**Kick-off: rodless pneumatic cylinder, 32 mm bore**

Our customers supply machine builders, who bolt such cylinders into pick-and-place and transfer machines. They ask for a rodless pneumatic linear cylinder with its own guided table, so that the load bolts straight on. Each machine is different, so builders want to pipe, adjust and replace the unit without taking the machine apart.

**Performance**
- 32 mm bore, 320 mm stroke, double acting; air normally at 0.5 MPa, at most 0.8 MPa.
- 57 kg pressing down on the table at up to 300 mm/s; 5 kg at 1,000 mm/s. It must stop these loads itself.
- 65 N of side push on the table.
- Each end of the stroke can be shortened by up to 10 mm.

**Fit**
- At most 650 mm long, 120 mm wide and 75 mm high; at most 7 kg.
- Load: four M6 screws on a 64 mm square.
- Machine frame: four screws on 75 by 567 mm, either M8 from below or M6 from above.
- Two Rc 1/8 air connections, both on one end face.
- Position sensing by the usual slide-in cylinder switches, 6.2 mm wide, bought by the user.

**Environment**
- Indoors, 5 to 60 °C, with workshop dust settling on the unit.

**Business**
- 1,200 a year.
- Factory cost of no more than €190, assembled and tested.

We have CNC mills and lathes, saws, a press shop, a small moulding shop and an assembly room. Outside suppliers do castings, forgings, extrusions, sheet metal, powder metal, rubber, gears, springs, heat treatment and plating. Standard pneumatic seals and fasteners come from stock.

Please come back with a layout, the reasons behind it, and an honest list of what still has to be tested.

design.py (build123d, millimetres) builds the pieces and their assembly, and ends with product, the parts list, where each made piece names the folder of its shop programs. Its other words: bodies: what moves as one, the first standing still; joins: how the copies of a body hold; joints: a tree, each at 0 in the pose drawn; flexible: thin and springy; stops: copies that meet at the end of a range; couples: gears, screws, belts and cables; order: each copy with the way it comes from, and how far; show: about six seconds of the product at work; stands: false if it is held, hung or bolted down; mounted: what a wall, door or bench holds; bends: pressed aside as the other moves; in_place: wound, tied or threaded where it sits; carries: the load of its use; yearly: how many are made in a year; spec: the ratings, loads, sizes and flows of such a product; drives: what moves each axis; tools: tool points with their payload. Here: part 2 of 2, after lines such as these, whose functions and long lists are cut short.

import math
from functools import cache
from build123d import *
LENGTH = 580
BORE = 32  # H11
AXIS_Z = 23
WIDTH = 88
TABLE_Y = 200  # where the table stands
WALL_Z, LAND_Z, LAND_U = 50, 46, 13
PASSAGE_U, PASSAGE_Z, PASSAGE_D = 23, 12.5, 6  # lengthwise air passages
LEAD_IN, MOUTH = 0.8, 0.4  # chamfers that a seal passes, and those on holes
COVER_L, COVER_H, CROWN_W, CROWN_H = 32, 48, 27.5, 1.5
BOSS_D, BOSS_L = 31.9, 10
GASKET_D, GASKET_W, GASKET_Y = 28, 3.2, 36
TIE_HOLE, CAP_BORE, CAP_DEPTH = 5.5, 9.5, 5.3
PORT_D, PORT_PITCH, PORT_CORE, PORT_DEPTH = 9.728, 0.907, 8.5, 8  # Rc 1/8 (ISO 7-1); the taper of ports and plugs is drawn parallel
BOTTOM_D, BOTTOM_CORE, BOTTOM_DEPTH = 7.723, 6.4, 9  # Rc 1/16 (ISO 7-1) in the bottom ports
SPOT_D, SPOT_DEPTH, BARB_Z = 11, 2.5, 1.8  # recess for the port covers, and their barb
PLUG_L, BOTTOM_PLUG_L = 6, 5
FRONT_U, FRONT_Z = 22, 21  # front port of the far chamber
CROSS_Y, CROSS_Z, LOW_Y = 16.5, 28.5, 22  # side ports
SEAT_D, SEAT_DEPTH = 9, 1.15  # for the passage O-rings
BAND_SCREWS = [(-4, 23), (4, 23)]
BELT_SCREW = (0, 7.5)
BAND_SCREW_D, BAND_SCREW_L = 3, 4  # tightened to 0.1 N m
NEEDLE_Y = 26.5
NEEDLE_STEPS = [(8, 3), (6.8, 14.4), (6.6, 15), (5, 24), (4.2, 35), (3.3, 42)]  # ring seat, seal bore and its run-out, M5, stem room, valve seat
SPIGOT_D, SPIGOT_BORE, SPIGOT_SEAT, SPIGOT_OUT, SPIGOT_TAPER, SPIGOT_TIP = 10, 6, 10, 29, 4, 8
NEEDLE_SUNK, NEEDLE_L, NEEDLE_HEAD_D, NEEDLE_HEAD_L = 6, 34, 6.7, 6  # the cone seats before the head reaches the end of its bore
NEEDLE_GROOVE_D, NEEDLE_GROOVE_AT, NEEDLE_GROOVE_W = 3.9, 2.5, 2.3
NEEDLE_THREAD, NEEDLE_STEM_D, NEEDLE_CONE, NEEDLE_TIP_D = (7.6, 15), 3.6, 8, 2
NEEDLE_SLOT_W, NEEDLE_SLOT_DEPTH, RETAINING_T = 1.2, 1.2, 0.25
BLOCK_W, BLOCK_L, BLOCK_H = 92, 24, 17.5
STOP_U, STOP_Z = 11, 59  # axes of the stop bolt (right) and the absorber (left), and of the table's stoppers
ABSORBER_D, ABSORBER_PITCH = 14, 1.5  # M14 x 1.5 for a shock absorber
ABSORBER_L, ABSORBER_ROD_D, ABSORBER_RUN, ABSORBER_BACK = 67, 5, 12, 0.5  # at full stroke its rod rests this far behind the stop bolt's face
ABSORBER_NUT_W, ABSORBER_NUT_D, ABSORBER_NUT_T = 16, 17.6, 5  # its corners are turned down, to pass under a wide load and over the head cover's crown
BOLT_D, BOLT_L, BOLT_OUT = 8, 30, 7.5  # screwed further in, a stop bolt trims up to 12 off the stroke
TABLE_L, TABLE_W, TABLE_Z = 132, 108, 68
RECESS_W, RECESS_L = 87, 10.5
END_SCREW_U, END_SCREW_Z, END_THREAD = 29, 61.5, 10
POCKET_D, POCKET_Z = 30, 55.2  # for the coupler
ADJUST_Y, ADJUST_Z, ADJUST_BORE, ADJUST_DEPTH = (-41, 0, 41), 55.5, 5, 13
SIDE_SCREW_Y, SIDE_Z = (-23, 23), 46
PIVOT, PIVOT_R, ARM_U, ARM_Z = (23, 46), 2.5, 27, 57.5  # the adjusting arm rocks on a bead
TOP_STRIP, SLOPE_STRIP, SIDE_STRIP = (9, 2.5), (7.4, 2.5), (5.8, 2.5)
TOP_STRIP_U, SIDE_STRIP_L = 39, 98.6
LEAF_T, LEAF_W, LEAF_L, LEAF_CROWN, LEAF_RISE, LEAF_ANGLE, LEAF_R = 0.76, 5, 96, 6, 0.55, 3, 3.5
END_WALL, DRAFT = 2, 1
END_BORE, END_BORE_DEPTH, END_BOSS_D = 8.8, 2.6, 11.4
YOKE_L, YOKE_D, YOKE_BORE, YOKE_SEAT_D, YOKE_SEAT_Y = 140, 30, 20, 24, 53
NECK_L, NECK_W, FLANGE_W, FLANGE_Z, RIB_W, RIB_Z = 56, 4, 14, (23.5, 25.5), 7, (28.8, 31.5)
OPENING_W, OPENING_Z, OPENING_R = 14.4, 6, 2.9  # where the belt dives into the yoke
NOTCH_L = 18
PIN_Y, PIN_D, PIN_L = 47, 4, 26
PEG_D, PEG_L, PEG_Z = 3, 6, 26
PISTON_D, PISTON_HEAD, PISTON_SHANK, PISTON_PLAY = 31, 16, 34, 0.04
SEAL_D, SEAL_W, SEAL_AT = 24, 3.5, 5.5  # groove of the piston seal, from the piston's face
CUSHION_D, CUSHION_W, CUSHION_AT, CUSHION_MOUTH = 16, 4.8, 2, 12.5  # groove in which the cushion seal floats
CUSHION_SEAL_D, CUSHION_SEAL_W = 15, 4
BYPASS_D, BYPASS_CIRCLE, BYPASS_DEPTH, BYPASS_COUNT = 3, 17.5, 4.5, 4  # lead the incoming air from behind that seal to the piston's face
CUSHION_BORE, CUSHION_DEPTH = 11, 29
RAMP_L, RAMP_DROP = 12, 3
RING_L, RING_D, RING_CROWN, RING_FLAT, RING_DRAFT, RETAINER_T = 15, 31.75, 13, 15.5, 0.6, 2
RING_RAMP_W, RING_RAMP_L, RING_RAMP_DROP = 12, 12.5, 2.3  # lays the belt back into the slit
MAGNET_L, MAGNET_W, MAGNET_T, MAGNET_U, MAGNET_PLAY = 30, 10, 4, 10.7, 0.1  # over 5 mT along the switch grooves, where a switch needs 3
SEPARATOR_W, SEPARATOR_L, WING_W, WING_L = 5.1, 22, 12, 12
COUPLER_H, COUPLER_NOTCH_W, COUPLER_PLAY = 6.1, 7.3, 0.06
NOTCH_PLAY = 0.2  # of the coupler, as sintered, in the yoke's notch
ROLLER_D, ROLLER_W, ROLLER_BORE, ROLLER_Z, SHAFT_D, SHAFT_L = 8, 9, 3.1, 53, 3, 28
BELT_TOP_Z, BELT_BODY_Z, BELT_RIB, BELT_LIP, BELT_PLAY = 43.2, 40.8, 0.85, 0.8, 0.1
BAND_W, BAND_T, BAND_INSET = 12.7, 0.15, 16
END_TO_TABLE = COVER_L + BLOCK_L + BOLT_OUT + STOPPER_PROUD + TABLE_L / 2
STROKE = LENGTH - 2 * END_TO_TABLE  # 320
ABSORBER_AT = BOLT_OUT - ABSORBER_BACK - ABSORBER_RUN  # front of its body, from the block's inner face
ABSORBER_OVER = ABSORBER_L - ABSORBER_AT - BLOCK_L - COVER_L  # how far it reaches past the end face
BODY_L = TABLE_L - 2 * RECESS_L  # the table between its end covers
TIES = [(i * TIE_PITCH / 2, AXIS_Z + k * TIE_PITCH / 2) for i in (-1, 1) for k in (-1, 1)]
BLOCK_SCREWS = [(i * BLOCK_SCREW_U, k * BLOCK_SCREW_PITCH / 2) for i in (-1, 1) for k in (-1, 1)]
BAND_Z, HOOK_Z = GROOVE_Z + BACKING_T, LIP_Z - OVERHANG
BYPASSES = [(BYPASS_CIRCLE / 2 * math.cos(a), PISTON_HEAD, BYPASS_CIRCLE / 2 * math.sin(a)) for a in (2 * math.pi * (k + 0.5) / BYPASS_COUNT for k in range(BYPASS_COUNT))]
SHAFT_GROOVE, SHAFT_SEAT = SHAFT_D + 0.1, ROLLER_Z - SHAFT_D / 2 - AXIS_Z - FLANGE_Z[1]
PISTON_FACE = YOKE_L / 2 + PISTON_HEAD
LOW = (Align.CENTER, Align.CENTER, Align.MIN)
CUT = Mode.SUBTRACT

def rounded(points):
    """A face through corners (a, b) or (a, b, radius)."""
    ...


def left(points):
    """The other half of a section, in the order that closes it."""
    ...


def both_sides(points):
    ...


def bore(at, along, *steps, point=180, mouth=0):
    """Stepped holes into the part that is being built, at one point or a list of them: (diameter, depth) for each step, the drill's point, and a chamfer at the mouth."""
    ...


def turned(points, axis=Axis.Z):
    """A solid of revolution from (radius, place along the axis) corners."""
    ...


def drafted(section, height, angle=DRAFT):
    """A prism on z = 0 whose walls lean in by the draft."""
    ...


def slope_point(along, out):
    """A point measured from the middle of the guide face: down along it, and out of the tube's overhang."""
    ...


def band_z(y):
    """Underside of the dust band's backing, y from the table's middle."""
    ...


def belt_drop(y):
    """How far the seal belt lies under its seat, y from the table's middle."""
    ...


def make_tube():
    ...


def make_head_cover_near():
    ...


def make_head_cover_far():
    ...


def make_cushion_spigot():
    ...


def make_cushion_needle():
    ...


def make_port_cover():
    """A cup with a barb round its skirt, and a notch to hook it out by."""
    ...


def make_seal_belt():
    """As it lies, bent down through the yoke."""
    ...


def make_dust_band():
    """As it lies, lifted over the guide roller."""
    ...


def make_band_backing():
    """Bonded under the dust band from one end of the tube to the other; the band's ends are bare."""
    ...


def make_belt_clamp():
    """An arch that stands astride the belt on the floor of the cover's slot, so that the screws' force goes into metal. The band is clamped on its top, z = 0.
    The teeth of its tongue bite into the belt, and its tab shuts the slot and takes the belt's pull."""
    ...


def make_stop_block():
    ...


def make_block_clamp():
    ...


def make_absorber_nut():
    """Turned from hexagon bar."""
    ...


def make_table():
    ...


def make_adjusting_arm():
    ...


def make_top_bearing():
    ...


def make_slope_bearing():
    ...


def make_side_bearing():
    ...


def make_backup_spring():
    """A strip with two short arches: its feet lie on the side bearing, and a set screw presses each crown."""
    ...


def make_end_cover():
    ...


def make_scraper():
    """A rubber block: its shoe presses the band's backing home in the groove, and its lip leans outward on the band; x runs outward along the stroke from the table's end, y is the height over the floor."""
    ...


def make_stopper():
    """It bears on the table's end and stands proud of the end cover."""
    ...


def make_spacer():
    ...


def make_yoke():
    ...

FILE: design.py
def make_piston():
    """Its head's back lies on y = 0 and its face looks along +y."""
    head, shank, face = PISTON_D / 2, (YOKE_BORE - PISTON_PLAY) / 2, PISTON_HEAD
    seal, cushion = face - SEAL_AT, face - CUSHION_AT
    with BuildPart() as piston:
        add(turned([(0, -PISTON_SHANK), (shank - LEAD_IN, -PISTON_SHANK), (shank, LEAD_IN - PISTON_SHANK), (shank, 0), (head - 0.5, 0), (head, 0.5),
                    (head, seal - SEAL_W), (SEAL_D / 2, seal - SEAL_W), (SEAL_D / 2, seal), (head, seal), (head, face - 1), (head - 1, face),
                    (CUSHION_MOUTH / 2 + 0.5, face), (CUSHION_MOUTH / 2, face - 0.5), (CUSHION_MOUTH / 2, cushion), (CUSHION_D / 2, cushion), (CUSHION_D / 2, cushion - CUSHION_W), (CUSHION_BORE / 2, cushion - CUSHION_W),
                    (CUSHION_BORE / 2, face - CUSHION_DEPTH), (0, face - CUSHION_DEPTH - 2)], Axis.Y))
        bore(BYPASSES, (0, -1, 0), (BYPASS_D, BYPASS_DEPTH))
        # A ramp that leads the belt's end out as it is threaded, and the hole for the spring pin
        extrude(Plane.YZ * rounded([(-PISTON_SHANK, YOKE_BORE / 2 - RAMP_DROP), (RAMP_L - PISTON_SHANK, YOKE_BORE / 2), (-PISTON_SHANK, YOKE_BORE / 2)]), YOKE_BORE, both=True, mode=CUT)
        bore((YOKE_BORE / 2, PIN_Y - YOKE_L / 2, 0), (-1, 0, 0), (PIN_D, YOKE_BORE))
    return piston.part


def ring_section():
    """Two hooks reach into the yoke's opening and keep the ring from turning; a flat keeps the gate's mark off the bore."""
    outer, inner, foot = OPENING_W / 2 - 0.1, OPENING_W / 2 - 1.5, YOKE_BORE / 2 - 1
    hook = [(inner, foot, 0.5), (outer, foot, 0.5), (outer, YOKE_SEAT_D / 2), (inner, YOKE_SEAT_D / 2)]
    with BuildSketch() as ring:
        Circle(RING_D / 2)
        Circle(YOKE_SEAT_D / 2 + 0.05, mode=CUT)
        add([rounded(hook), rounded(left(hook))])
        with Locations((-RING_FLAT, 0)):
            Rectangle(2, BORE, align=(Align.MAX, Align.CENTER), mode=CUT)
    return ring.sketch


def make_wear_ring():
    """Its top is a ramp, arched like the belt's underside, that lifts the belt until its beads catch; z runs outward from the yoke's shoulder."""
    section = ring_section()
    with BuildPart() as way:
        add(drafted(both_sides([(RING_RAMP_W / 2, YOKE_BORE / 2 + 1), (RING_RAMP_W / 2, BORE)]), RING_CROWN, RING_DRAFT))
        with Locations(Plane((0, 0, RING_RAMP_L), z_dir=(0, RING_RAMP_DROP, RING_RAMP_L))):
            Cylinder(RING_D / 2 * math.cos(math.atan2(RING_RAMP_DROP, RING_RAMP_L)), 3 * RING_L, mode=CUT)
    outer, inner = drafted(section, RING_L - RING_CROWN, RING_DRAFT), drafted(section, RING_CROWN, RING_DRAFT).mirror(Plane.XY)
    with BuildPart() as ring:
        with Locations((0, 0, RING_CROWN)):
            add([outer, inner])
        add(way.part, mode=CUT)
    return ring.part


def make_grease_retainer():
    """It wipes grease on the bore and on the belt."""
    with BuildPart() as ring:
        Cylinder(BORE / 2 + 0.1, RETAINER_T, align=LOW)
        Hole(YOKE_SEAT_D / 2 + 0.05)
    return ring.part


def make_belt_separator():
    """A wedge that parts belt and band, which keep it on its peg; x runs along the stroke from the table's middle, y is the height over the bore's axis."""
    root, nose = NECK_L / 2, NECK_L / 2 + SEPARATOR_L
    over = lambda y: (y, band_z(y) - AXIS_Z - 0.3)
    under = lambda y: (y, BELT_TOP_Z - AXIS_Z - belt_drop(y) + 0.3)
    wing = root + WING_L
    with BuildPart() as separator:
        with BuildSketch() as side:
            with BuildLine():
                Spline(*[over(root + k * SEPARATOR_L / 4) for k in range(5)])
                Line(over(nose), under(nose))
                ThreePointArc(under(nose), under((root + nose) / 2), under(root))
                Line(under(root), over(root))
            make_face()
            fillet(side.vertices().group_by(Axis.X)[-1], 1.5)
        extrude(amount=SEPARATOR_W / 2, both=True)
        extrude(rounded([(root + 0.3, over(root)[1] - 0.4), (wing, over(wing)[1] - 0.3), (wing, over(wing)[1] - 0.9), (wing - 2, over(wing)[1] - 0.8), (root + 0.3, over(root)[1] - 2.6)]), WING_W / 2, both=True, taper=DRAFT)
        for way in (-1, 1):
            hollow = rounded([(root + 2, under(root)[1] + 2.2, 0.8), (nose - 2, under(nose - 2)[1] + 1.4, 0.8), (nose - 2, over(nose - 2)[1] - 1.4, 0.8), (root + 2, PEG_Z - 2, 0.8)])
            extrude(Pos(0, 0, way * SEPARATOR_W / 2) * hollow, SEPARATOR_W / 2 - 1, dir=(0, 0, -way), mode=CUT)
        with Locations(Plane((root + 0.5, PEG_Z, 0), z_dir=(-1, 0, 0))):
            Cylinder(PEG_D / 2 + 0.05, PEG_L + 0.5, align=LOW)
        chamfer(separator.edges().sort_by(Axis.X)[0], 0.4)
    return separator.part


@cache
def coupler_outline():
    """A close fit along the stroke, and keyed on the rib; it is free to rise in the table's pocket, and the yoke rolls in the bore to follow it sideways."""
    with BuildSketch() as outline:
        Circle((POCKET_D - COUPLER_PLAY) / 2)
        with Locations((0, NOTCH_L / 2 - NOTCH_PLAY / 2 + 5), (0, NOTCH_PLAY / 2 - NOTCH_L / 2 - 5)):
            Rectangle(COUPLER_NOTCH_W, 10, mode=CUT)
        with GridLocations(COUPLER_NOTCH_W - 1, NOTCH_L - NOTCH_PLAY, 2, 2):
            Circle(0.5, mode=CUT)
        RectangleRounded(ROLLER_W + 0.6, ROLLER_D + 1.6, 0.8, mode=CUT)
    return outline.sketch


def make_coupler():
    rim = (POCKET_D - COUPLER_PLAY) / 2
    with BuildPart() as coupler:
        extrude(coupler_outline(), COUPLER_H)
        # Lead-in for the table's pocket; it ends in a flat, so that the punch has no feather edge
        revolve(Plane.XZ * rounded([(rim - 0.9, COUPLER_H), (rim - 0.2, COUPLER_H - 0.5), (rim + 1, COUPLER_H - 0.5), (rim + 1, COUPLER_H)]), Axis.Z, mode=CUT)
        with Locations((0, 0, SHAFT_SEAT)):
            Box(POCKET_D, SHAFT_GROOVE, COUPLER_H, align=LOW, mode=CUT)
    return coupler.part


def make_guide_roller():
    with BuildPart() as roller:
        Cylinder(ROLLER_D / 2, ROLLER_W)
        chamfer(roller.edges().filter_by(GeomType.CIRCLE), 0.3)
        Hole(ROLLER_BORE / 2)
    return roller.part


# ---- Bought parts

def hex_socket(top, across_flats, depth):
    with BuildSketch(Plane.XY.offset(top)) as socket:
        RegularPolygon(across_flats / 2, 6, major_radius=False)
    extrude(socket.sketch, -depth, mode=CUT)


def cap_screw(length):
    """ISO 4762 M5."""
    with BuildPart() as screw:
        add(turned([(0, -length), (1.9, -length), (2.5, 0.6 - length), (2.5, 0), (4.25, 0), (4.25, 4.5), (3.85, 5), (0, 5)]))
        hex_socket(5, 4, 2.75)
    return screw.part


def button_screw(length):
    """ISO 7380 M4."""
    with BuildPart() as screw:
        with BuildSketch(Plane.XZ):
            with BuildLine():
                Polyline((1.55, 2.2), (0, 2.2), (0, -length), (1.55, -length), (2, 0.48 - length), (2, 0), (3.8, 0), (3.8, 0.33))
                RadiusArc((3.8, 0.33), (1.55, 2.2), -4.5)
            make_face()
        revolve(axis=Axis.Z)
        hex_socket(2.2, 2.5, 1.3)
    return screw.part


def set_screw(d, length, key, socket):
    """ISO 4026 set screws and socket taper plugs."""
    point = min(0.12 * d, 0.6)
    with BuildPart() as screw:
        add(turned([(0, -length), (d / 2 - point, -length), (d / 2, point - length), (d / 2, 0), (0, 0)]))
        hex_socket(0, key, socket)
    return screw.part


def make_lock_nut():
    """ISO 4035 M8."""
    with BuildPart() as nut:
        with BuildSketch():
            RegularPolygon(6.5, 6, major_radius=False)
        extrude(amount=4)
        add(turned([(4, 0), (6.5, 0), (7.6, 0.8), (7.6, 3.2), (6.5, 4), (4, 4)]), mode=Mode.INTERSECT)
    return nut.part


def make_shock_absorber():
    """The front of its body lies on z = 0 and its rod is out; a slot in its back turns it."""
    r, rod = ABSORBER_D / 2, ABSORBER_ROD_D / 2
    with BuildPart() as absorber:
        add(turned([(0, -ABSORBER_L), (r - 1, -ABSORBER_L), (r, 1 - ABSORBER_L), (r, -1), (r - 1, 0), (rod, 0), (rod, ABSORBER_RUN), (0, ABSORBER_RUN)]))
        with Locations((0, 0, -ABSORBER_L)):
            Box(ABSORBER_D + 1, 2, 2, align=LOW, mode=CUT)
    return absorber.part


def o_ring(inside, cord):
    with BuildPart() as ring:
        Torus((inside + cord) / 2, cord / 2)
    return ring.part


def make_piston_seal():
    """A U-cup 32 x 24 x 3.25, its lips toward +z."""
    a, b = SEAL_D / 2, BORE / 2
    return turned([(a + 0.1, 0), (b - 0.3, 0), (b + 0.4, 2.9), (b - 0.6, 3.25), (a + 2.3, 1.6), (a + 1.7, 1.6), (a + 0.7, 3.25), (a - 0.3, 2.9)])


def make_cushion_seal():
    """A floating lip ring. The trapped air seats it on the back of its groove; incoming air lifts it off, and passes round it and out by the piston's bypass holes."""
    a, b = SPIGOT_D / 2, CUSHION_SEAL_D / 2
    return turned([(a + 0.6, 0), (b, 0), (b, CUSHION_SEAL_W), (a + 1.5, CUSHION_SEAL_W), (a + 1.3, 2.4), (a + 0.4, 3.6), (a - 0.35, 3), (a - 0.35, 2)])


def make_retaining_ring():
    """A self-locking push-in ring for an 8 mm bore; a screwdriver reaches the needle through it."""
    with BuildPart() as ring:
        with BuildSketch():
            Circle(NEEDLE_STEPS[0][0] / 2 + 0.08)
            Circle(2, mode=CUT)
            with PolarLocations(4.2, 6):
                Circle(0.8, mode=CUT)
        extrude(amount=RETAINING_T)
    return ring.part


def make_spring_pin():
    """ISO 8752, as it sits."""
    r = PIN_D / 2 + 0.01
    with BuildPart() as pin:
        add(turned([(1.2, 0), (r - 0.3, 0), (r, 0.7), (r, PIN_L - 0.7), (r - 0.3, PIN_L), (1.2, PIN_L)]))
        with Locations((r, 0, 0)):
            Box(PIN_D, 0.4, PIN_L, align=LOW, mode=CUT)
    return pin.part


def make_magnet():
    with BuildPart() as magnet:
        Box(MAGNET_T, MAGNET_L, MAGNET_W)
        chamfer(magnet.edges(), 0.2)
    return magnet.part


def dowel(d, length, bevel):
    with BuildPart() as pin:
        Cylinder(d / 2, length, align=LOW)
        chamfer(pin.edges().filter_by(GeomType.CIRCLE), bevel)
    return pin.part


# ---- Places

def facing(at, way):
    """A round piece at a point, with its z along a direction."""
    return Location(Plane(at, z_dir=way))


HEADS = [Location(), Location((0, LENGTH, 0), (0, 0, 180))]  # near, far
NEEDLES = [HEADS[k] * facing((side * WIDTH / 2, NEEDLE_Y, AXIS_Z), (-side, 0, 0)) for k, side in enumerate((-1, 1))]
SIDE_PORTS = [((-WIDTH / 2, CROSS_Y, CROSS_Z), (-1, 0, 0)), ((WIDTH / 2, CROSS_Y, CROSS_Z), (1, 0, 0)), ((-WIDTH / 2, LOW_Y, PASSAGE_Z), (-1, 0, 0))]
FRONT_PORTS = [((0, 0, AXIS_Z), (0, -1, 0)), ((-FRONT_U, 0, FRONT_Z), (0, -1, 0))]
PLUGS = [head * facing(*port) * Pos(0, 0, -MOUTH) for head, ports in zip(HEADS, (SIDE_PORTS, SIDE_PORTS + FRONT_PORTS)) for port in ports]
BLOCKS = [Pos(0, y, WALL_Z) for y in (COVER_L + BLOCK_L / 2, LENGTH - COVER_L - BLOCK_L / 2)]
BOLTS = [block * facing((STOP_U, way * BLOCK_L / 2, STOP_Z - WALL_Z), (0, way, 0)) for block, way in zip(BLOCKS, (1, -1))]
ABSORBERS = [block * facing((-STOP_U, way * BLOCK_L / 2, STOP_Z - WALL_Z), (0, way, 0)) for block, way in zip(BLOCKS, (1, -1))]
TABLE = Pos(0, TABLE_Y, 0)
HALVES = [TABLE * Rot(0, 0, 180), TABLE]  # toward the near end, toward the far end
END_COVERS = [half * Location(Plane((0, BODY_L / 2, 0), x_dir=(-1, 0, 0), z_dir=(0, 1, 0))) for half in HALVES]
YOKE_ENDS = [half * Pos(0, 0, AXIS_Z) for half in HALVES]
RINGS = [end * Location(Plane((0, YOKE_SEAT_Y, 0), x_dir=(-1, 0, 0), z_dir=(0, 1, 0))) for end in YOKE_ENDS]
SIDEWAYS = Location(Plane((0, 0, 0), x_dir=(0, 1, 0), z_dir=(1, 0, 0)))  # x along the stroke, y up
SLOPE_BACK = slope_point(0, SLOPE_STRIP[1])
SIDE_BACK = WIDTH / 2 + SIDE_STRIP[1]

if __name__ == "__main__":
    spigot, needle, port_cover, belt_clamp = make_cushion_spigot(), make_cushion_needle(), make_port_cover(), make_belt_clamp()
    block, block_clamp, end_cover, scraper, stopper, spacer = make_stop_block(), make_block_clamp(), make_end_cover(), make_scraper(), make_stopper(), make_spacer()
    top_bearing, slope_bearing, piston, wear_ring = make_top_bearing(), make_slope_bearing(), make_piston(), make_wear_ring()
    retainer, separator, piston_seal, cushion_seal = make_grease_retainer(), make_belt_separator(), make_piston_seal(), make_cushion_seal()
    cover_screw, block_screw, end_screw, nut, ring, pin = cap_screw(40), cap_screw(20), button_screw(16), make_lock_nut(), make_retaining_ring(), make_spring_pin()
    band_screw, arm_screw, spring_screw, bolt = set_screw(BAND_SCREW_D, BAND_SCREW_L, 1.5, 1.56), set_screw(4, 12, 2, 4.68), set_screw(4, 5, 2, 1.95), set_screw(BOLT_D, BOLT_L, 4, 11.7)
    plug, bottom_plug = set_screw(PORT_D, PLUG_L, 5, 4), set_screw(BOTTOM_D, BOTTOM_PLUG_L, 4, 3)
    gasket, passage_ring, needle_ring, magnet = o_ring(27, 2.5), o_ring(6, 1.5), o_ring(3.75, 1.8), make_magnet()
    absorber, absorber_nut = make_shock_absorber(), make_absorber_nut()
    assembly = Compound(children=[
        Pos(0, LENGTH / 2, 0) * make_tube(),  # Tube-1
        HEADS[0] * make_head_cover_near(),  # Head cover near-1
        HEADS[1] * make_head_cover_far(),  # Head cover far-1
        *[head * facing((x, CAP_DEPTH, z), (0, -1, 0)) * cover_screw for head in HEADS for x, z in TIES],  # Cover screw
        *[head * facing((0, COVER_L + BOSS_L, AXIS_Z), (0, 1, 0)) * spigot for head in HEADS],  # Cushion spigot
        *[head * facing((0, GASKET_Y + GASKET_W / 2, AXIS_Z), (0, 1, 0)) * gasket for head in HEADS],  # Tube gasket
        *[head * facing((side * PASSAGE_U, COVER_L - SEAT_DEPTH / 2, PASSAGE_Z), (0, 1, 0)) * passage_ring for head in HEADS for side in (-1, 1)],  # Passage O-ring
        *[place * Pos(0, 0, NEEDLE_SUNK) * needle for place in NEEDLES],  # Cushion needle
        *[place * Pos(0, 0, NEEDLE_SUNK + NEEDLE_GROOVE_AT + NEEDLE_GROOVE_W / 2) * needle_ring for place in NEEDLES],  # Needle O-ring
        *[place * Pos(0, 0, NEEDLE_STEPS[0][1] - RETAINING_T) * ring for place in NEEDLES],  # Retaining ring
        *[place * plug for place in PLUGS],  # Port plug
        *[head * facing((side * PASSAGE_U, CROSS_Y, SPOT_DEPTH), (0, 0, -1)) * bottom_plug for head in HEADS for side in (-1, 1)],  # Bottom plug
        *[head * Pos(side * PASSAGE_U, CROSS_Y, 0) * port_cover for head in HEADS for side in (-1, 1)],  # Port cover
        Location() * make_seal_belt(),  # Seal belt-1
        Location() * make_dust_band(),  # Dust band-1
        Location() * make_band_backing(),  # Band backing-1
        *[head * Pos(0, 0, BAND_Z) * belt_clamp for head in HEADS],  # Belt clamp
        *[head * Pos(x, y, BAND_Z + under + BAND_SCREW_L) * band_screw for head in HEADS for (x, y), under in zip([*BAND_SCREWS, BELT_SCREW], (BAND_T, BAND_T, 0))],  # Band screw
        *[place * block for place in BLOCKS],  # Stop block
        *[place * Location((0, 0, -WALL_Z), (0, 0, turn)) * block_clamp for place in BLOCKS for turn in (180, 0)],  # Block clamp
        *[place * Pos(x, y, BLOCK_H - CAP_DEPTH) * block_screw for place in BLOCKS for x, y in BLOCK_SCREWS],  # Block screw
        *[place * facing((0, 0, BOLT_OUT - BOLT_L), (0, 0, -1)) * bolt for place in BOLTS],  # Stop bolt
        *[place * nut for place in BOLTS],  # Lock nut
        *[place * Pos(0, 0, ABSORBER_AT) * absorber for place in ABSORBERS],  # Shock absorber
        *[place * Pos(0, 0, -BLOCK_L - ABSORBER_NUT_T) * absorber_nut for place in ABSORBERS],  # Absorber nut
        TABLE * make_table(),  # Table-1
        TABLE * make_adjusting_arm(),  # Adjusting arm-1
        *[half * Location((TOP_STRIP_U, 0, WALL_Z + TOP_STRIP[1]), (0, 180, 0)) * top_bearing for half in HALVES],  # Top bearing
        *[half * Location((SLOPE_BACK[0], 0, SLOPE_BACK[1]), (0, 45, 0)) * slope_bearing for half in HALVES],  # Slope bearing
        TABLE * Location((-SIDE_BACK, 0, SIDE_Z), (0, 90, 0)) * make_side_bearing(),  # Side bearing-1
        TABLE * Location(Plane((-SIDE_BACK, 0, SIDE_Z), x_dir=(0, 1, 0), z_dir=(-1, 0, 0))) * make_backup_spring(),  # Backup spring-1
        *[TABLE * facing((-ARM_U - 12, y, ADJUST_Z), (-1, 0, 0)) * arm_screw for y in ADJUST_Y],  # Arm screw
        *[TABLE * facing((-SIDE_BACK - LEAF_RISE - LEAF_T - 5, y, SIDE_Z), (-1, 0, 0)) * spring_screw for y in SIDE_SCREW_Y],  # Spring screw
        *[place * end_cover for place in END_COVERS],  # End cover
        *[half * Pos(0, BODY_L / 2, 0) * SIDEWAYS * scraper for half in HALVES],  # Scraper
        *[place * Pos(side * STOP_U, STOP_Z, 0) * stopper for place in END_COVERS for side in (-1, 1)],  # Stopper
        *[place * Pos(side * END_SCREW_U, END_SCREW_Z, 0) * spacer for place in END_COVERS for side in (-1, 1)],  # Spacer
        *[place * Pos(side * END_SCREW_U, END_SCREW_Z, RECESS_L - END_BORE_DEPTH) * end_screw for place in END_COVERS for side in (-1, 1)],  # End cover screw
        YOKE_ENDS[1] * make_yoke(),  # Yoke-1
        *[end * Pos(0, YOKE_L / 2, 0) * piston for end in YOKE_ENDS],  # Piston
        *[end * facing((-PIN_L / 2, PIN_Y, 0), (1, 0, 0)) * pin for end in YOKE_ENDS],  # Spring pin
        *[end * facing((0, PISTON_FACE - SEAL_AT - SEAL_W, 0), (0, 1, 0)) * piston_seal for end in YOKE_ENDS],  # Piston seal
        *[end * facing((0, PISTON_FACE - CUSHION_AT - CUSHION_W, 0), (0, 1, 0)) * cushion_seal for end in YOKE_ENDS],  # Cushion seal
        *[place * wear_ring for place in RINGS],  # Wear ring
        *[end * Pos(MAGNET_U + MAGNET_T / 2, 0, 0) * magnet for end in YOKE_ENDS],  # Magnet
        *[place * Pos(0, 0, RING_L) * retainer for place in RINGS],  # Grease retainer
        *[end * SIDEWAYS * separator for end in YOKE_ENDS],  # Belt separator
        TABLE * Pos(0, 0, AXIS_Z + FLANGE_Z[1]) * make_coupler(),  # Coupler-1
        TABLE * facing((-SHAFT_L / 2, 0, ROLLER_Z), (1, 0, 0)) * dowel(SHAFT_D, SHAFT_L, 0.3),  # Roller shaft-1
        TABLE * facing((0, 0, ROLLER_Z), (1, 0, 0)) * make_guide_roller(),  # Guide roller-1
    ])


def copies(name, *numbers):
    return [f"{name}-{n}" for n in numbers]


def made(name, material, finish, **more):
    return {name: {"folder": name.lower().replace(" ", "_"), "material": material, "finish": finish, **more}}


def pipe_plug(size, d, length, grams):
    return {"bought": f"socket taper plug {size}, coated with thread sealant", "material": "steel", "finish": "zinc steel", "grams": grams,
            "threads": [{"male": True, "d": d, "pitch": PORT_PITCH, "from": [0, 0, 0], "to": [0, 0, -length]}]}


def put(names, way, travel):
    return {"put": names if isinstance(names, list) else [names], "from": way, "travel": travel}


def head_group(n, cover, out, plugs):
    """A head cover with all that is fitted before it goes on the tube; out is the way along y that its end face looks."""
    inward, pair = [0, -out, 0], (2 * n - 1, 2 * n)
    return [{"group": f"needle {n}", "steps": [{"put": [f"Cushion needle-{n}"]}, put(f"Needle O-ring-{n}", [1, 0, 0], 32)]},
            {"group": f"head {n}", "steps": [
                {"put": [cover]}, put(f"Cushion spigot-{n}", inward, 12), put(f"Tube gasket-{n}", inward, 36), put(copies("Passage O-ring", *pair), inward, 4),
                put(f"@needle {n}", [-1, 0, 0], 42), put(f"Retaining ring-{n}", [-1, 0, 0], 5),
                *[put(copies("Port plug", *numbers), way, 9) for numbers, way in plugs],
                put(copies("Bottom plug", *pair), [0, 0, -1], 10), put(copies("Port cover", *pair), [0, 0, -1], 4)]}]


def stop_group(n, out):
    return {"group": f"stop {n}", "steps": [
        {"put": [f"Stop block-{n}"]}, put(copies("Block clamp", 2 * n - 1, 2 * n), [0, 0, -1], 10), put(copies("Block screw", *range(4 * n - 3, 4 * n + 1)), [0, 0, 1], 28),
        put(f"Stop bolt-{n}", [0, out, 0], 34), put(f"Lock nut-{n}", [0, -out, 0], 10)]}


def absorber_group(n, out):
    return {"group": f"absorber {n}", "steps": [{"put": [f"Shock absorber-{n}"]}, put(f"Absorber nut-{n}", [0, out, 0], 50)]}


def piston_steps(n, out):
    way = [0, out, 0]
    return [put(f"Magnet-{n}", [out, 0, 0], 8), put(f"Belt separator-{n}", way, 46), put(f"Wear ring-{n}", way, 20), put(f"Grease retainer-{n}", way, 5),
            put(f"@piston {n}", way, 38), put(f"Spring pin-{n}", [1, 0, 0], 30)]


def end_group(n, out):
    back, pair = [0, -out, 0], (2 * n - 1, 2 * n)
    return {"group": f"end {n}", "steps": [{"put": [f"End cover-{n}"]}, put(copies("Stopper", *pair), back, 12), put(copies("Spacer", *pair), back, 10), put(f"Scraper-{n}", back, 10)]}


ENDS = ((1, -1), (2, 1))  # copy number, and the way that end looks along y
PAIRED = ["Piston", "Spring pin", "Piston seal", "Cushion seal", "Wear ring", "Magnet", "Grease retainer", "Belt separator", "Top bearing", "Slope bearing", "Spring screw", "End cover", "Scraper"]
CARRIAGE = ["Table-1", "Adjusting arm-1", "Side bearing-1", "Backup spring-1", "Yoke-1", "Coupler-1", "Roller shaft-1", *copies("Arm screw", 1, 2, 3),
            *[c for name in PAIRED for c in copies(name, 1, 2)], *[c for name in ("Stopper", "Spacer", "End cover screw") for c in copies(name, 1, 2, 3, 4)]]
TRAVEL = [END_TO_TABLE - TABLE_Y, LENGTH - END_TO_TABLE - TABLE_Y]
AREA = math.pi * BORE**2 / 4
ANODISED, GREY = "#cfd1d6 anodised aluminium", "#8e8d92 paint"

# Supply: air at 0.15 to 0.8 MPa from a 5/2 valve outside, whose dump valve is the stop circuit; there is no electric part.
# The near cover's middle port feeds the near chamber through its spigot; its left port feeds the far chamber through the
# tube's left passage and the far spigot. The magnets work optional switches in the tube's side grooves.
# The 57 kg are the guide's rating at low speed, and the 1000 mm/s hold for a light load. At 0.5 MPa an air cushion takes 3.5 J:
# 57 kg at 350 mm/s, or 6 kg at 1000 mm/s. At a trimmed end the block's shock absorber is screwed forward until its body stands
# 0.5 behind the stop bolt's face. With a block moved in beyond the cushion, 200 mm/s is the most.
# The table closes on the stop blocks to 8 mm, so the machine that carries the cylinder must guard its stroke.
product = {
    "name": "Rodless pneumatic cylinder, 32 mm bore, slide bearing guide",
    "yearly": 1200,
    "pieces": {
        **made("Tube", "aluminium 6063-T6", ANODISED),
        **made("Head cover near", "aluminium 6061-T6", GREY),
        **made("Head cover far", "aluminium 6061-T6", GREY),
        **made("Cushion spigot", "aluminium 6061-T6", ANODISED),
        **made("Cushion needle", "free-cutting steel 11SMnPb30", "nickel", threads=[{"male": True, "d": 5, "pitch": 0.8, "from": [0, 0, NEEDLE_THREAD[0]], "to": [0, 0, NEEDLE_THREAD[1]]}]),
        **made("Port cover", "PP", "grey plastic", flexible=True),
        # Belt, band and backing are not set for good: they are made straight and only spring into the bends that they are drawn with.
        # These draw each end in, the band's by 1.7, which leaves it 5 past its screws; the ends are drawn where they are cut
        **made("Seal belt", "TPU", "#c9b98a plastic", flexible=True, set=True),  # Shore 55 D
        **made("Dust band", "stainless spring steel 301", "stainless steel", flexible=True, set=True),
        **made("Band backing", "TPU", "black plastic", flexible=True, set=True),  # Shore 80 A
        **made("Belt clamp", "acetal (POM)", "#97969c plastic"),
        **made("Stop block", "aluminium 6061-T6", "#e4e5e8 anodised aluminium"),
        **made("Block clamp", "sintered steel", "#73746d phosphated steel"),
        **made("Absorber nut", "free-cutting steel 11SMnPb30", "nickel"),
        **made("Table", "aluminium 6063-T6", "#dadbdf anodised aluminium"),
        **made("Adjusting arm", "aluminium 6063-T6", "aluminium"),
        **made("Top bearing", "acetal (POM)", "white plastic"),
        **made("Slope bearing", "acetal (POM)", "white plastic"),
        **made("Side bearing", "acetal (POM)", "white plastic"),
        **made("Backup spring", "stainless spring steel 301", "stainless steel", flexible=True),
        **made("End cover", "PBT-GF30", "#8f8f85 plastic"),
        **made("Scraper", "rubber NBR", "black rubber"),
        **made("Stopper", "steel C45", "nickel"),
        **made("Spacer", "stainless steel 303", "stainless steel"),
        **made("Yoke", "aluminium 6061-T6", "aluminium"),
        **made("Piston", "aluminium 6061-T6", "aluminium"),
        **made("Wear ring", "acetal (POM)", "white plastic"),
        **made("Grease retainer", "felt", "felt"),
        **made("Belt separator", "acetal (POM)", "white plastic"),
        **made("Coupler", "sintered steel", "steel"),
        **made("Guide roller", "acetal (POM)", "white plastic"),
        "Cover screw": {"bought": "ISO4762 M5x40", "finish": "zinc steel"},
        "Block screw": {"bought": "ISO4762 M5x20", "finish": "zinc steel"},
        "End cover screw": {"bought": "ISO7380 M4x16", "finish": "zinc steel"},
        "Band screw": {"bought": "ISO4026 M3x4", "finish": "blackened steel"},
        "Arm screw": {"bought": "ISO4026 M4x12", "finish": "blackened steel"},
        "Spring screw": {"bought": "ISO4026 M4x5", "finish": "blackened steel"},
        "Stop bolt": {"bought": "ISO4026 M8x30", "finish": "zinc steel"},
        "Lock nut": {"bought": "ISO4035 M8", "finish": "zinc steel"},
        "Shock absorber": {"bought": "self-compensating shock absorber M14 x 1.5, stroke 12, body 67 long, for at least 15 J a stroke and 700 N of thrust", "material": "steel", "finish": "blackened steel", "grams": 65,
                           "threads": [{"male": True, "d": ABSORBER_D, "pitch": ABSORBER_PITCH, "from": [0, 0, 0], "to": [0, 0, -ABSORBER_L]}]},
        "Port plug": pipe_plug("R 1/8", PORT_D, PLUG_L, 2.8),
        "Bottom plug": pipe_plug("R 1/16", BOTTOM_D, BOTTOM_PLUG_L, 1.5),
        "Tube gasket": {"bought": "ORING 27x2.5"},
        "Passage O-ring": {"bought": "ORING 6x1.5"},
        "Needle O-ring": {"bought": "ORING 3.75x1.8"},
        "Retaining ring": {"bought": "self-locking push-in retaining ring 8", "material": "spring steel", "finish": "blackened steel", "grams": 0.1, "flexible": True},
        "Piston seal": {"bought": "pneumatic U-cup piston seal 32 x 24 x 3.25", "material": "rubber NBR", "finish": "black rubber", "grams": 1.2},
        "Cushion seal": {"bought": "floating pneumatic cushion seal 10 x 15 x 4", "material": "rubber NBR", "finish": "black rubber", "grams": 0.5},
        "Spring pin": {"bought": "slotted spring pin ISO 8752 4 x 26", "material": "spring steel", "finish": "blackened steel", "grams": 1.6},
        "Magnet": {"bought": "neodymium block magnet 30 x 10 x 4, N42, magnetised lengthwise", "material": "neodymium", "finish": "nickel", "grams": 9},
        "Roller shaft": {"bought": "ISO2338 3x28", "finish": "stainless steel"},
    },
    "bodies": {"body": ["Tube-1"], "carriage": CARRIAGE, "roller": ["Guide roller-1"]},
    "joins": [
        ["Cushion spigot-1", "Head cover near-1", "press"], ["Cushion spigot-2", "Head cover far-1", "press"],
        # The teeth of the rings and the barbs of the port covers dig into plain bores
        ["Retaining ring-1", "Head cover near-1", "press"], ["Retaining ring-2", "Head cover far-1", "press"],
        *[[cap, "Head cover near-1", "press"] for cap in copies("Port cover", 1, 2)], *[[cap, "Head cover far-1", "press"] for cap in copies("Port cover", 3, 4)],
        *[[f"{a}-{n}", b.format(n), "press"] for n in (1, 2) for a, b in (("Spring pin", "Yoke-1"), ("Spring pin", "Piston-{}"), ("Belt separator", "Yoke-1"))],
        # An elastic polyurethane adhesive on primed steel
        ["Band backing-1", "Dust band-1", "glue"],
        # Both magnets have their north poles toward the far end
        *[[magnet, "Yoke-1", "glue"] for magnet in copies("Magnet", 1, 2)],
        # A weak thread locker, which a spanner breaks
        *[[f"Absorber nut-{n}", f"Shock absorber-{n}", "glue"] for n in (1, 2)],
        # Thread locker keeps the bearings' setting and the band screws
        *[[screw, "Head cover near-1", "glue"] for screw in copies("Band screw", 1, 2, 3)], *[[screw, "Head cover far-1", "glue"] for screw in copies("Band screw", 4, 5, 6)],
        *[[screw, "Table-1", "glue"] for screw in copies("Spring screw", 1, 2) + copies("Arm screw", 1, 2, 3)],
    ],
    "joints": [
        {"name": "stroke", "type": "slide", "on": "body", "moves": "carriage", "at": [0, TABLE_Y, AXIS_Z], "axis": [0, 1, 0], "range": TRAVEL},
        {"name": "guide roller", "type": "hinge", "on": "carriage", "moves": "roller", "at": [0, TABLE_Y, ROLLER_Z], "axis": [1, 0, 0]},
    ],
    "stops": [{"joint": "stroke", "at": TRAVEL[0], "between": ["Stopper-2", "Stop bolt-1"]}, {"joint": "stroke", "at": TRAVEL[1], "between": ["Stopper-3", "Stop bolt-2"]}],
    "couples": [{"follows": "guide roller", "drive": "stroke", "friction": True, "between": ["Guide roller-1", "Band backing-1"]}],
    "drives": [{"joint": "stroke", "by": ["Tube-1", "Piston-1"], "rated": round(0.5 * AREA), "peak": round(0.8 * AREA), "speed": 1000}],
    "tools": [{"on": "Table-1", "at": [0, TABLE_Y, TABLE_Z], "payload_kg": 57}],
    "bends": [
        *[["Seal belt-1", c] for c in ("Yoke-1", *[f"{name}-{n}" for name in ("Belt separator", "Wear ring", "Grease retainer", "Piston", "Piston seal") for n in (1, 2)])],
        *[[strip, c] for strip in ("Dust band-1", "Band backing-1") for c in ("Yoke-1", "Coupler-1", "Guide roller-1", "Roller shaft-1", "Table-1", *[f"{name}-{n}" for name in ("Belt separator", "Scraper", "End cover") for n in (1, 2)])],
        *[["Band backing-1", stopper] for stopper in copies("Stopper", 1, 2, 3, 4)],
    ],
    "order": [
        *head_group(1, "Head cover near-1", -1, [((1, 3), [-1, 0, 0]), ((2,), [1, 0, 0])]),
        *head_group(2, "Head cover far-1", 1, [((4, 6), [1, 0, 0]), ((5,), [-1, 0, 0]), ((7, 8), [0, 1, 0])]),
        *[{"group": f"piston {n}", "steps": [{"put": [f"Piston-{n}"]}, put(f"Piston seal-{n}", [0, out, 0], 12), put(f"Cushion seal-{n}", [0, out, 0], 8)]} for n, out in ENDS],
        {"group": "roller", "steps": [{"put": ["Roller shaft-1"]}, put("Guide roller-1", [1, 0, 0], 20)]},
        {"group": "band", "steps": [{"put": ["Dust band-1"]}, put("Band backing-1", [0, 0, -1], 16)]},
        # Spring and side bearing come up inside the left skirt, and go sideways into its pocket
        {"group": "table", "steps": [
            {"put": ["Table-1"]}, *[{"put": [strip], "path": [[5, 0, 0], [0, 0, -20]]} for strip in ("Backup spring-1", "Side bearing-1")],
            put("Adjusting arm-1", [0, -1, 0], 125), put(copies("Slope bearing", 1, 2), [0, -1, 0], 125), put(copies("Top bearing", 1, 2), [0, -1, 0], 125)]},
        *[end_group(n, out) for n, out in ENDS], *[stop_group(n, out) for n, out in ENDS], *[absorber_group(n, out) for n, out in ENDS],
        # Belt and band are threaded while the carriage is on the bench, and the end covers shut the bearing strips in
        {"group": "carriage", "steps": [
            {"put": ["Yoke-1"]}, *[step for n, out in ENDS for step in piston_steps(n, out)],
            {"put": ["Seal belt-1"], "in_place": "threaded"},
            put("Coupler-1", [0, 0, 1], 10), put("@roller", [0, 0, 1], 10), put("@table", [0, 0, 1], 30),
            {"put": ["@band"], "in_place": "threaded"},
            *[step for n, out in ENDS for step in (put(f"@end {n}", [0, out, 0], 15), put(copies("End cover screw", 2 * n - 1, 2 * n), [0, out, 0], 22))]]},
        # The carriage enters with its bearings slack; they are set against the tube, and a stroke each way snaps belt and band home
        {"put": ["Tube-1"]},
        put("@carriage", [0, -1, 0], LENGTH - COVER_L),
        put(copies("Arm screw", 1, 2, 3), [-1, 0, 0], 28), put(copies("Spring screw", 1, 2), [-1, 0, 0], 8),
        *[step for n, out in ENDS for step in (
            put(f"@stop {n}", [0, out, 0], 70), put(f"@head {n}", [0, out, 0], 75), put(copies("Cover screw", *range(4 * n - 3, 4 * n + 1)), [0, out, 0], 48),
            put(f"Belt clamp-{n}", [0, out, 0], 32), put(copies("Band screw", *range(3 * n - 2, 3 * n + 1)), [0, 0, 1], 8),
            put(f"@absorber {n}", [0, out, 0], 70))],
    ],
    "show": [{"move": {"stroke": TRAVEL[0]}, "seconds": 0.8}, {"move": {"stroke": TRAVEL[1]}, "seconds": 1.6}, {"move": {"stroke": TRAVEL[0]}, "seconds": 1.6},
             {"move": {"stroke": TRAVEL[1]}, "seconds": 1.2}, {"move": {"stroke": 0}, "seconds": 1.2}],
    "carries": [{"on": ["Table-1"], "newtons": 560}],
    "mounted": ["Head cover near-1", "Head cover far-1"],
    "stands": False,
    "spec": {
        "grams": round(3270 + 380 * STROKE / 50 + 2 * 140 + 2 * 68),
        "size": [LENGTH + 2 * ABSORBER_OVER, TABLE_W, TABLE_Z],
        "mates": [["Head cover near-1", "Rc1/8"], ["Table-1", "M6"], ["Head cover near-1", "M8"]],
        "loads": [{"in": "Tube-1", "bar": 8}, {"joint": "stroke", "newtons": round(0.8 * AREA)}],
        # Each open port leads to its own chamber
        "flows": [{"of": "air", "bar": 8, "in": [0, 2, AXIS_Z], "out": [0, COVER_L + BOSS_L + SPIGOT_OUT + 5, AXIS_Z], "bore": 4},
                  {"of": "air", "bar": 8, "in": [-FRONT_U, 2, FRONT_Z], "out": [0, LENGTH - COVER_L - BOSS_L - SPIGOT_OUT - 5, AXIS_Z], "bore": 4}],
    },
}
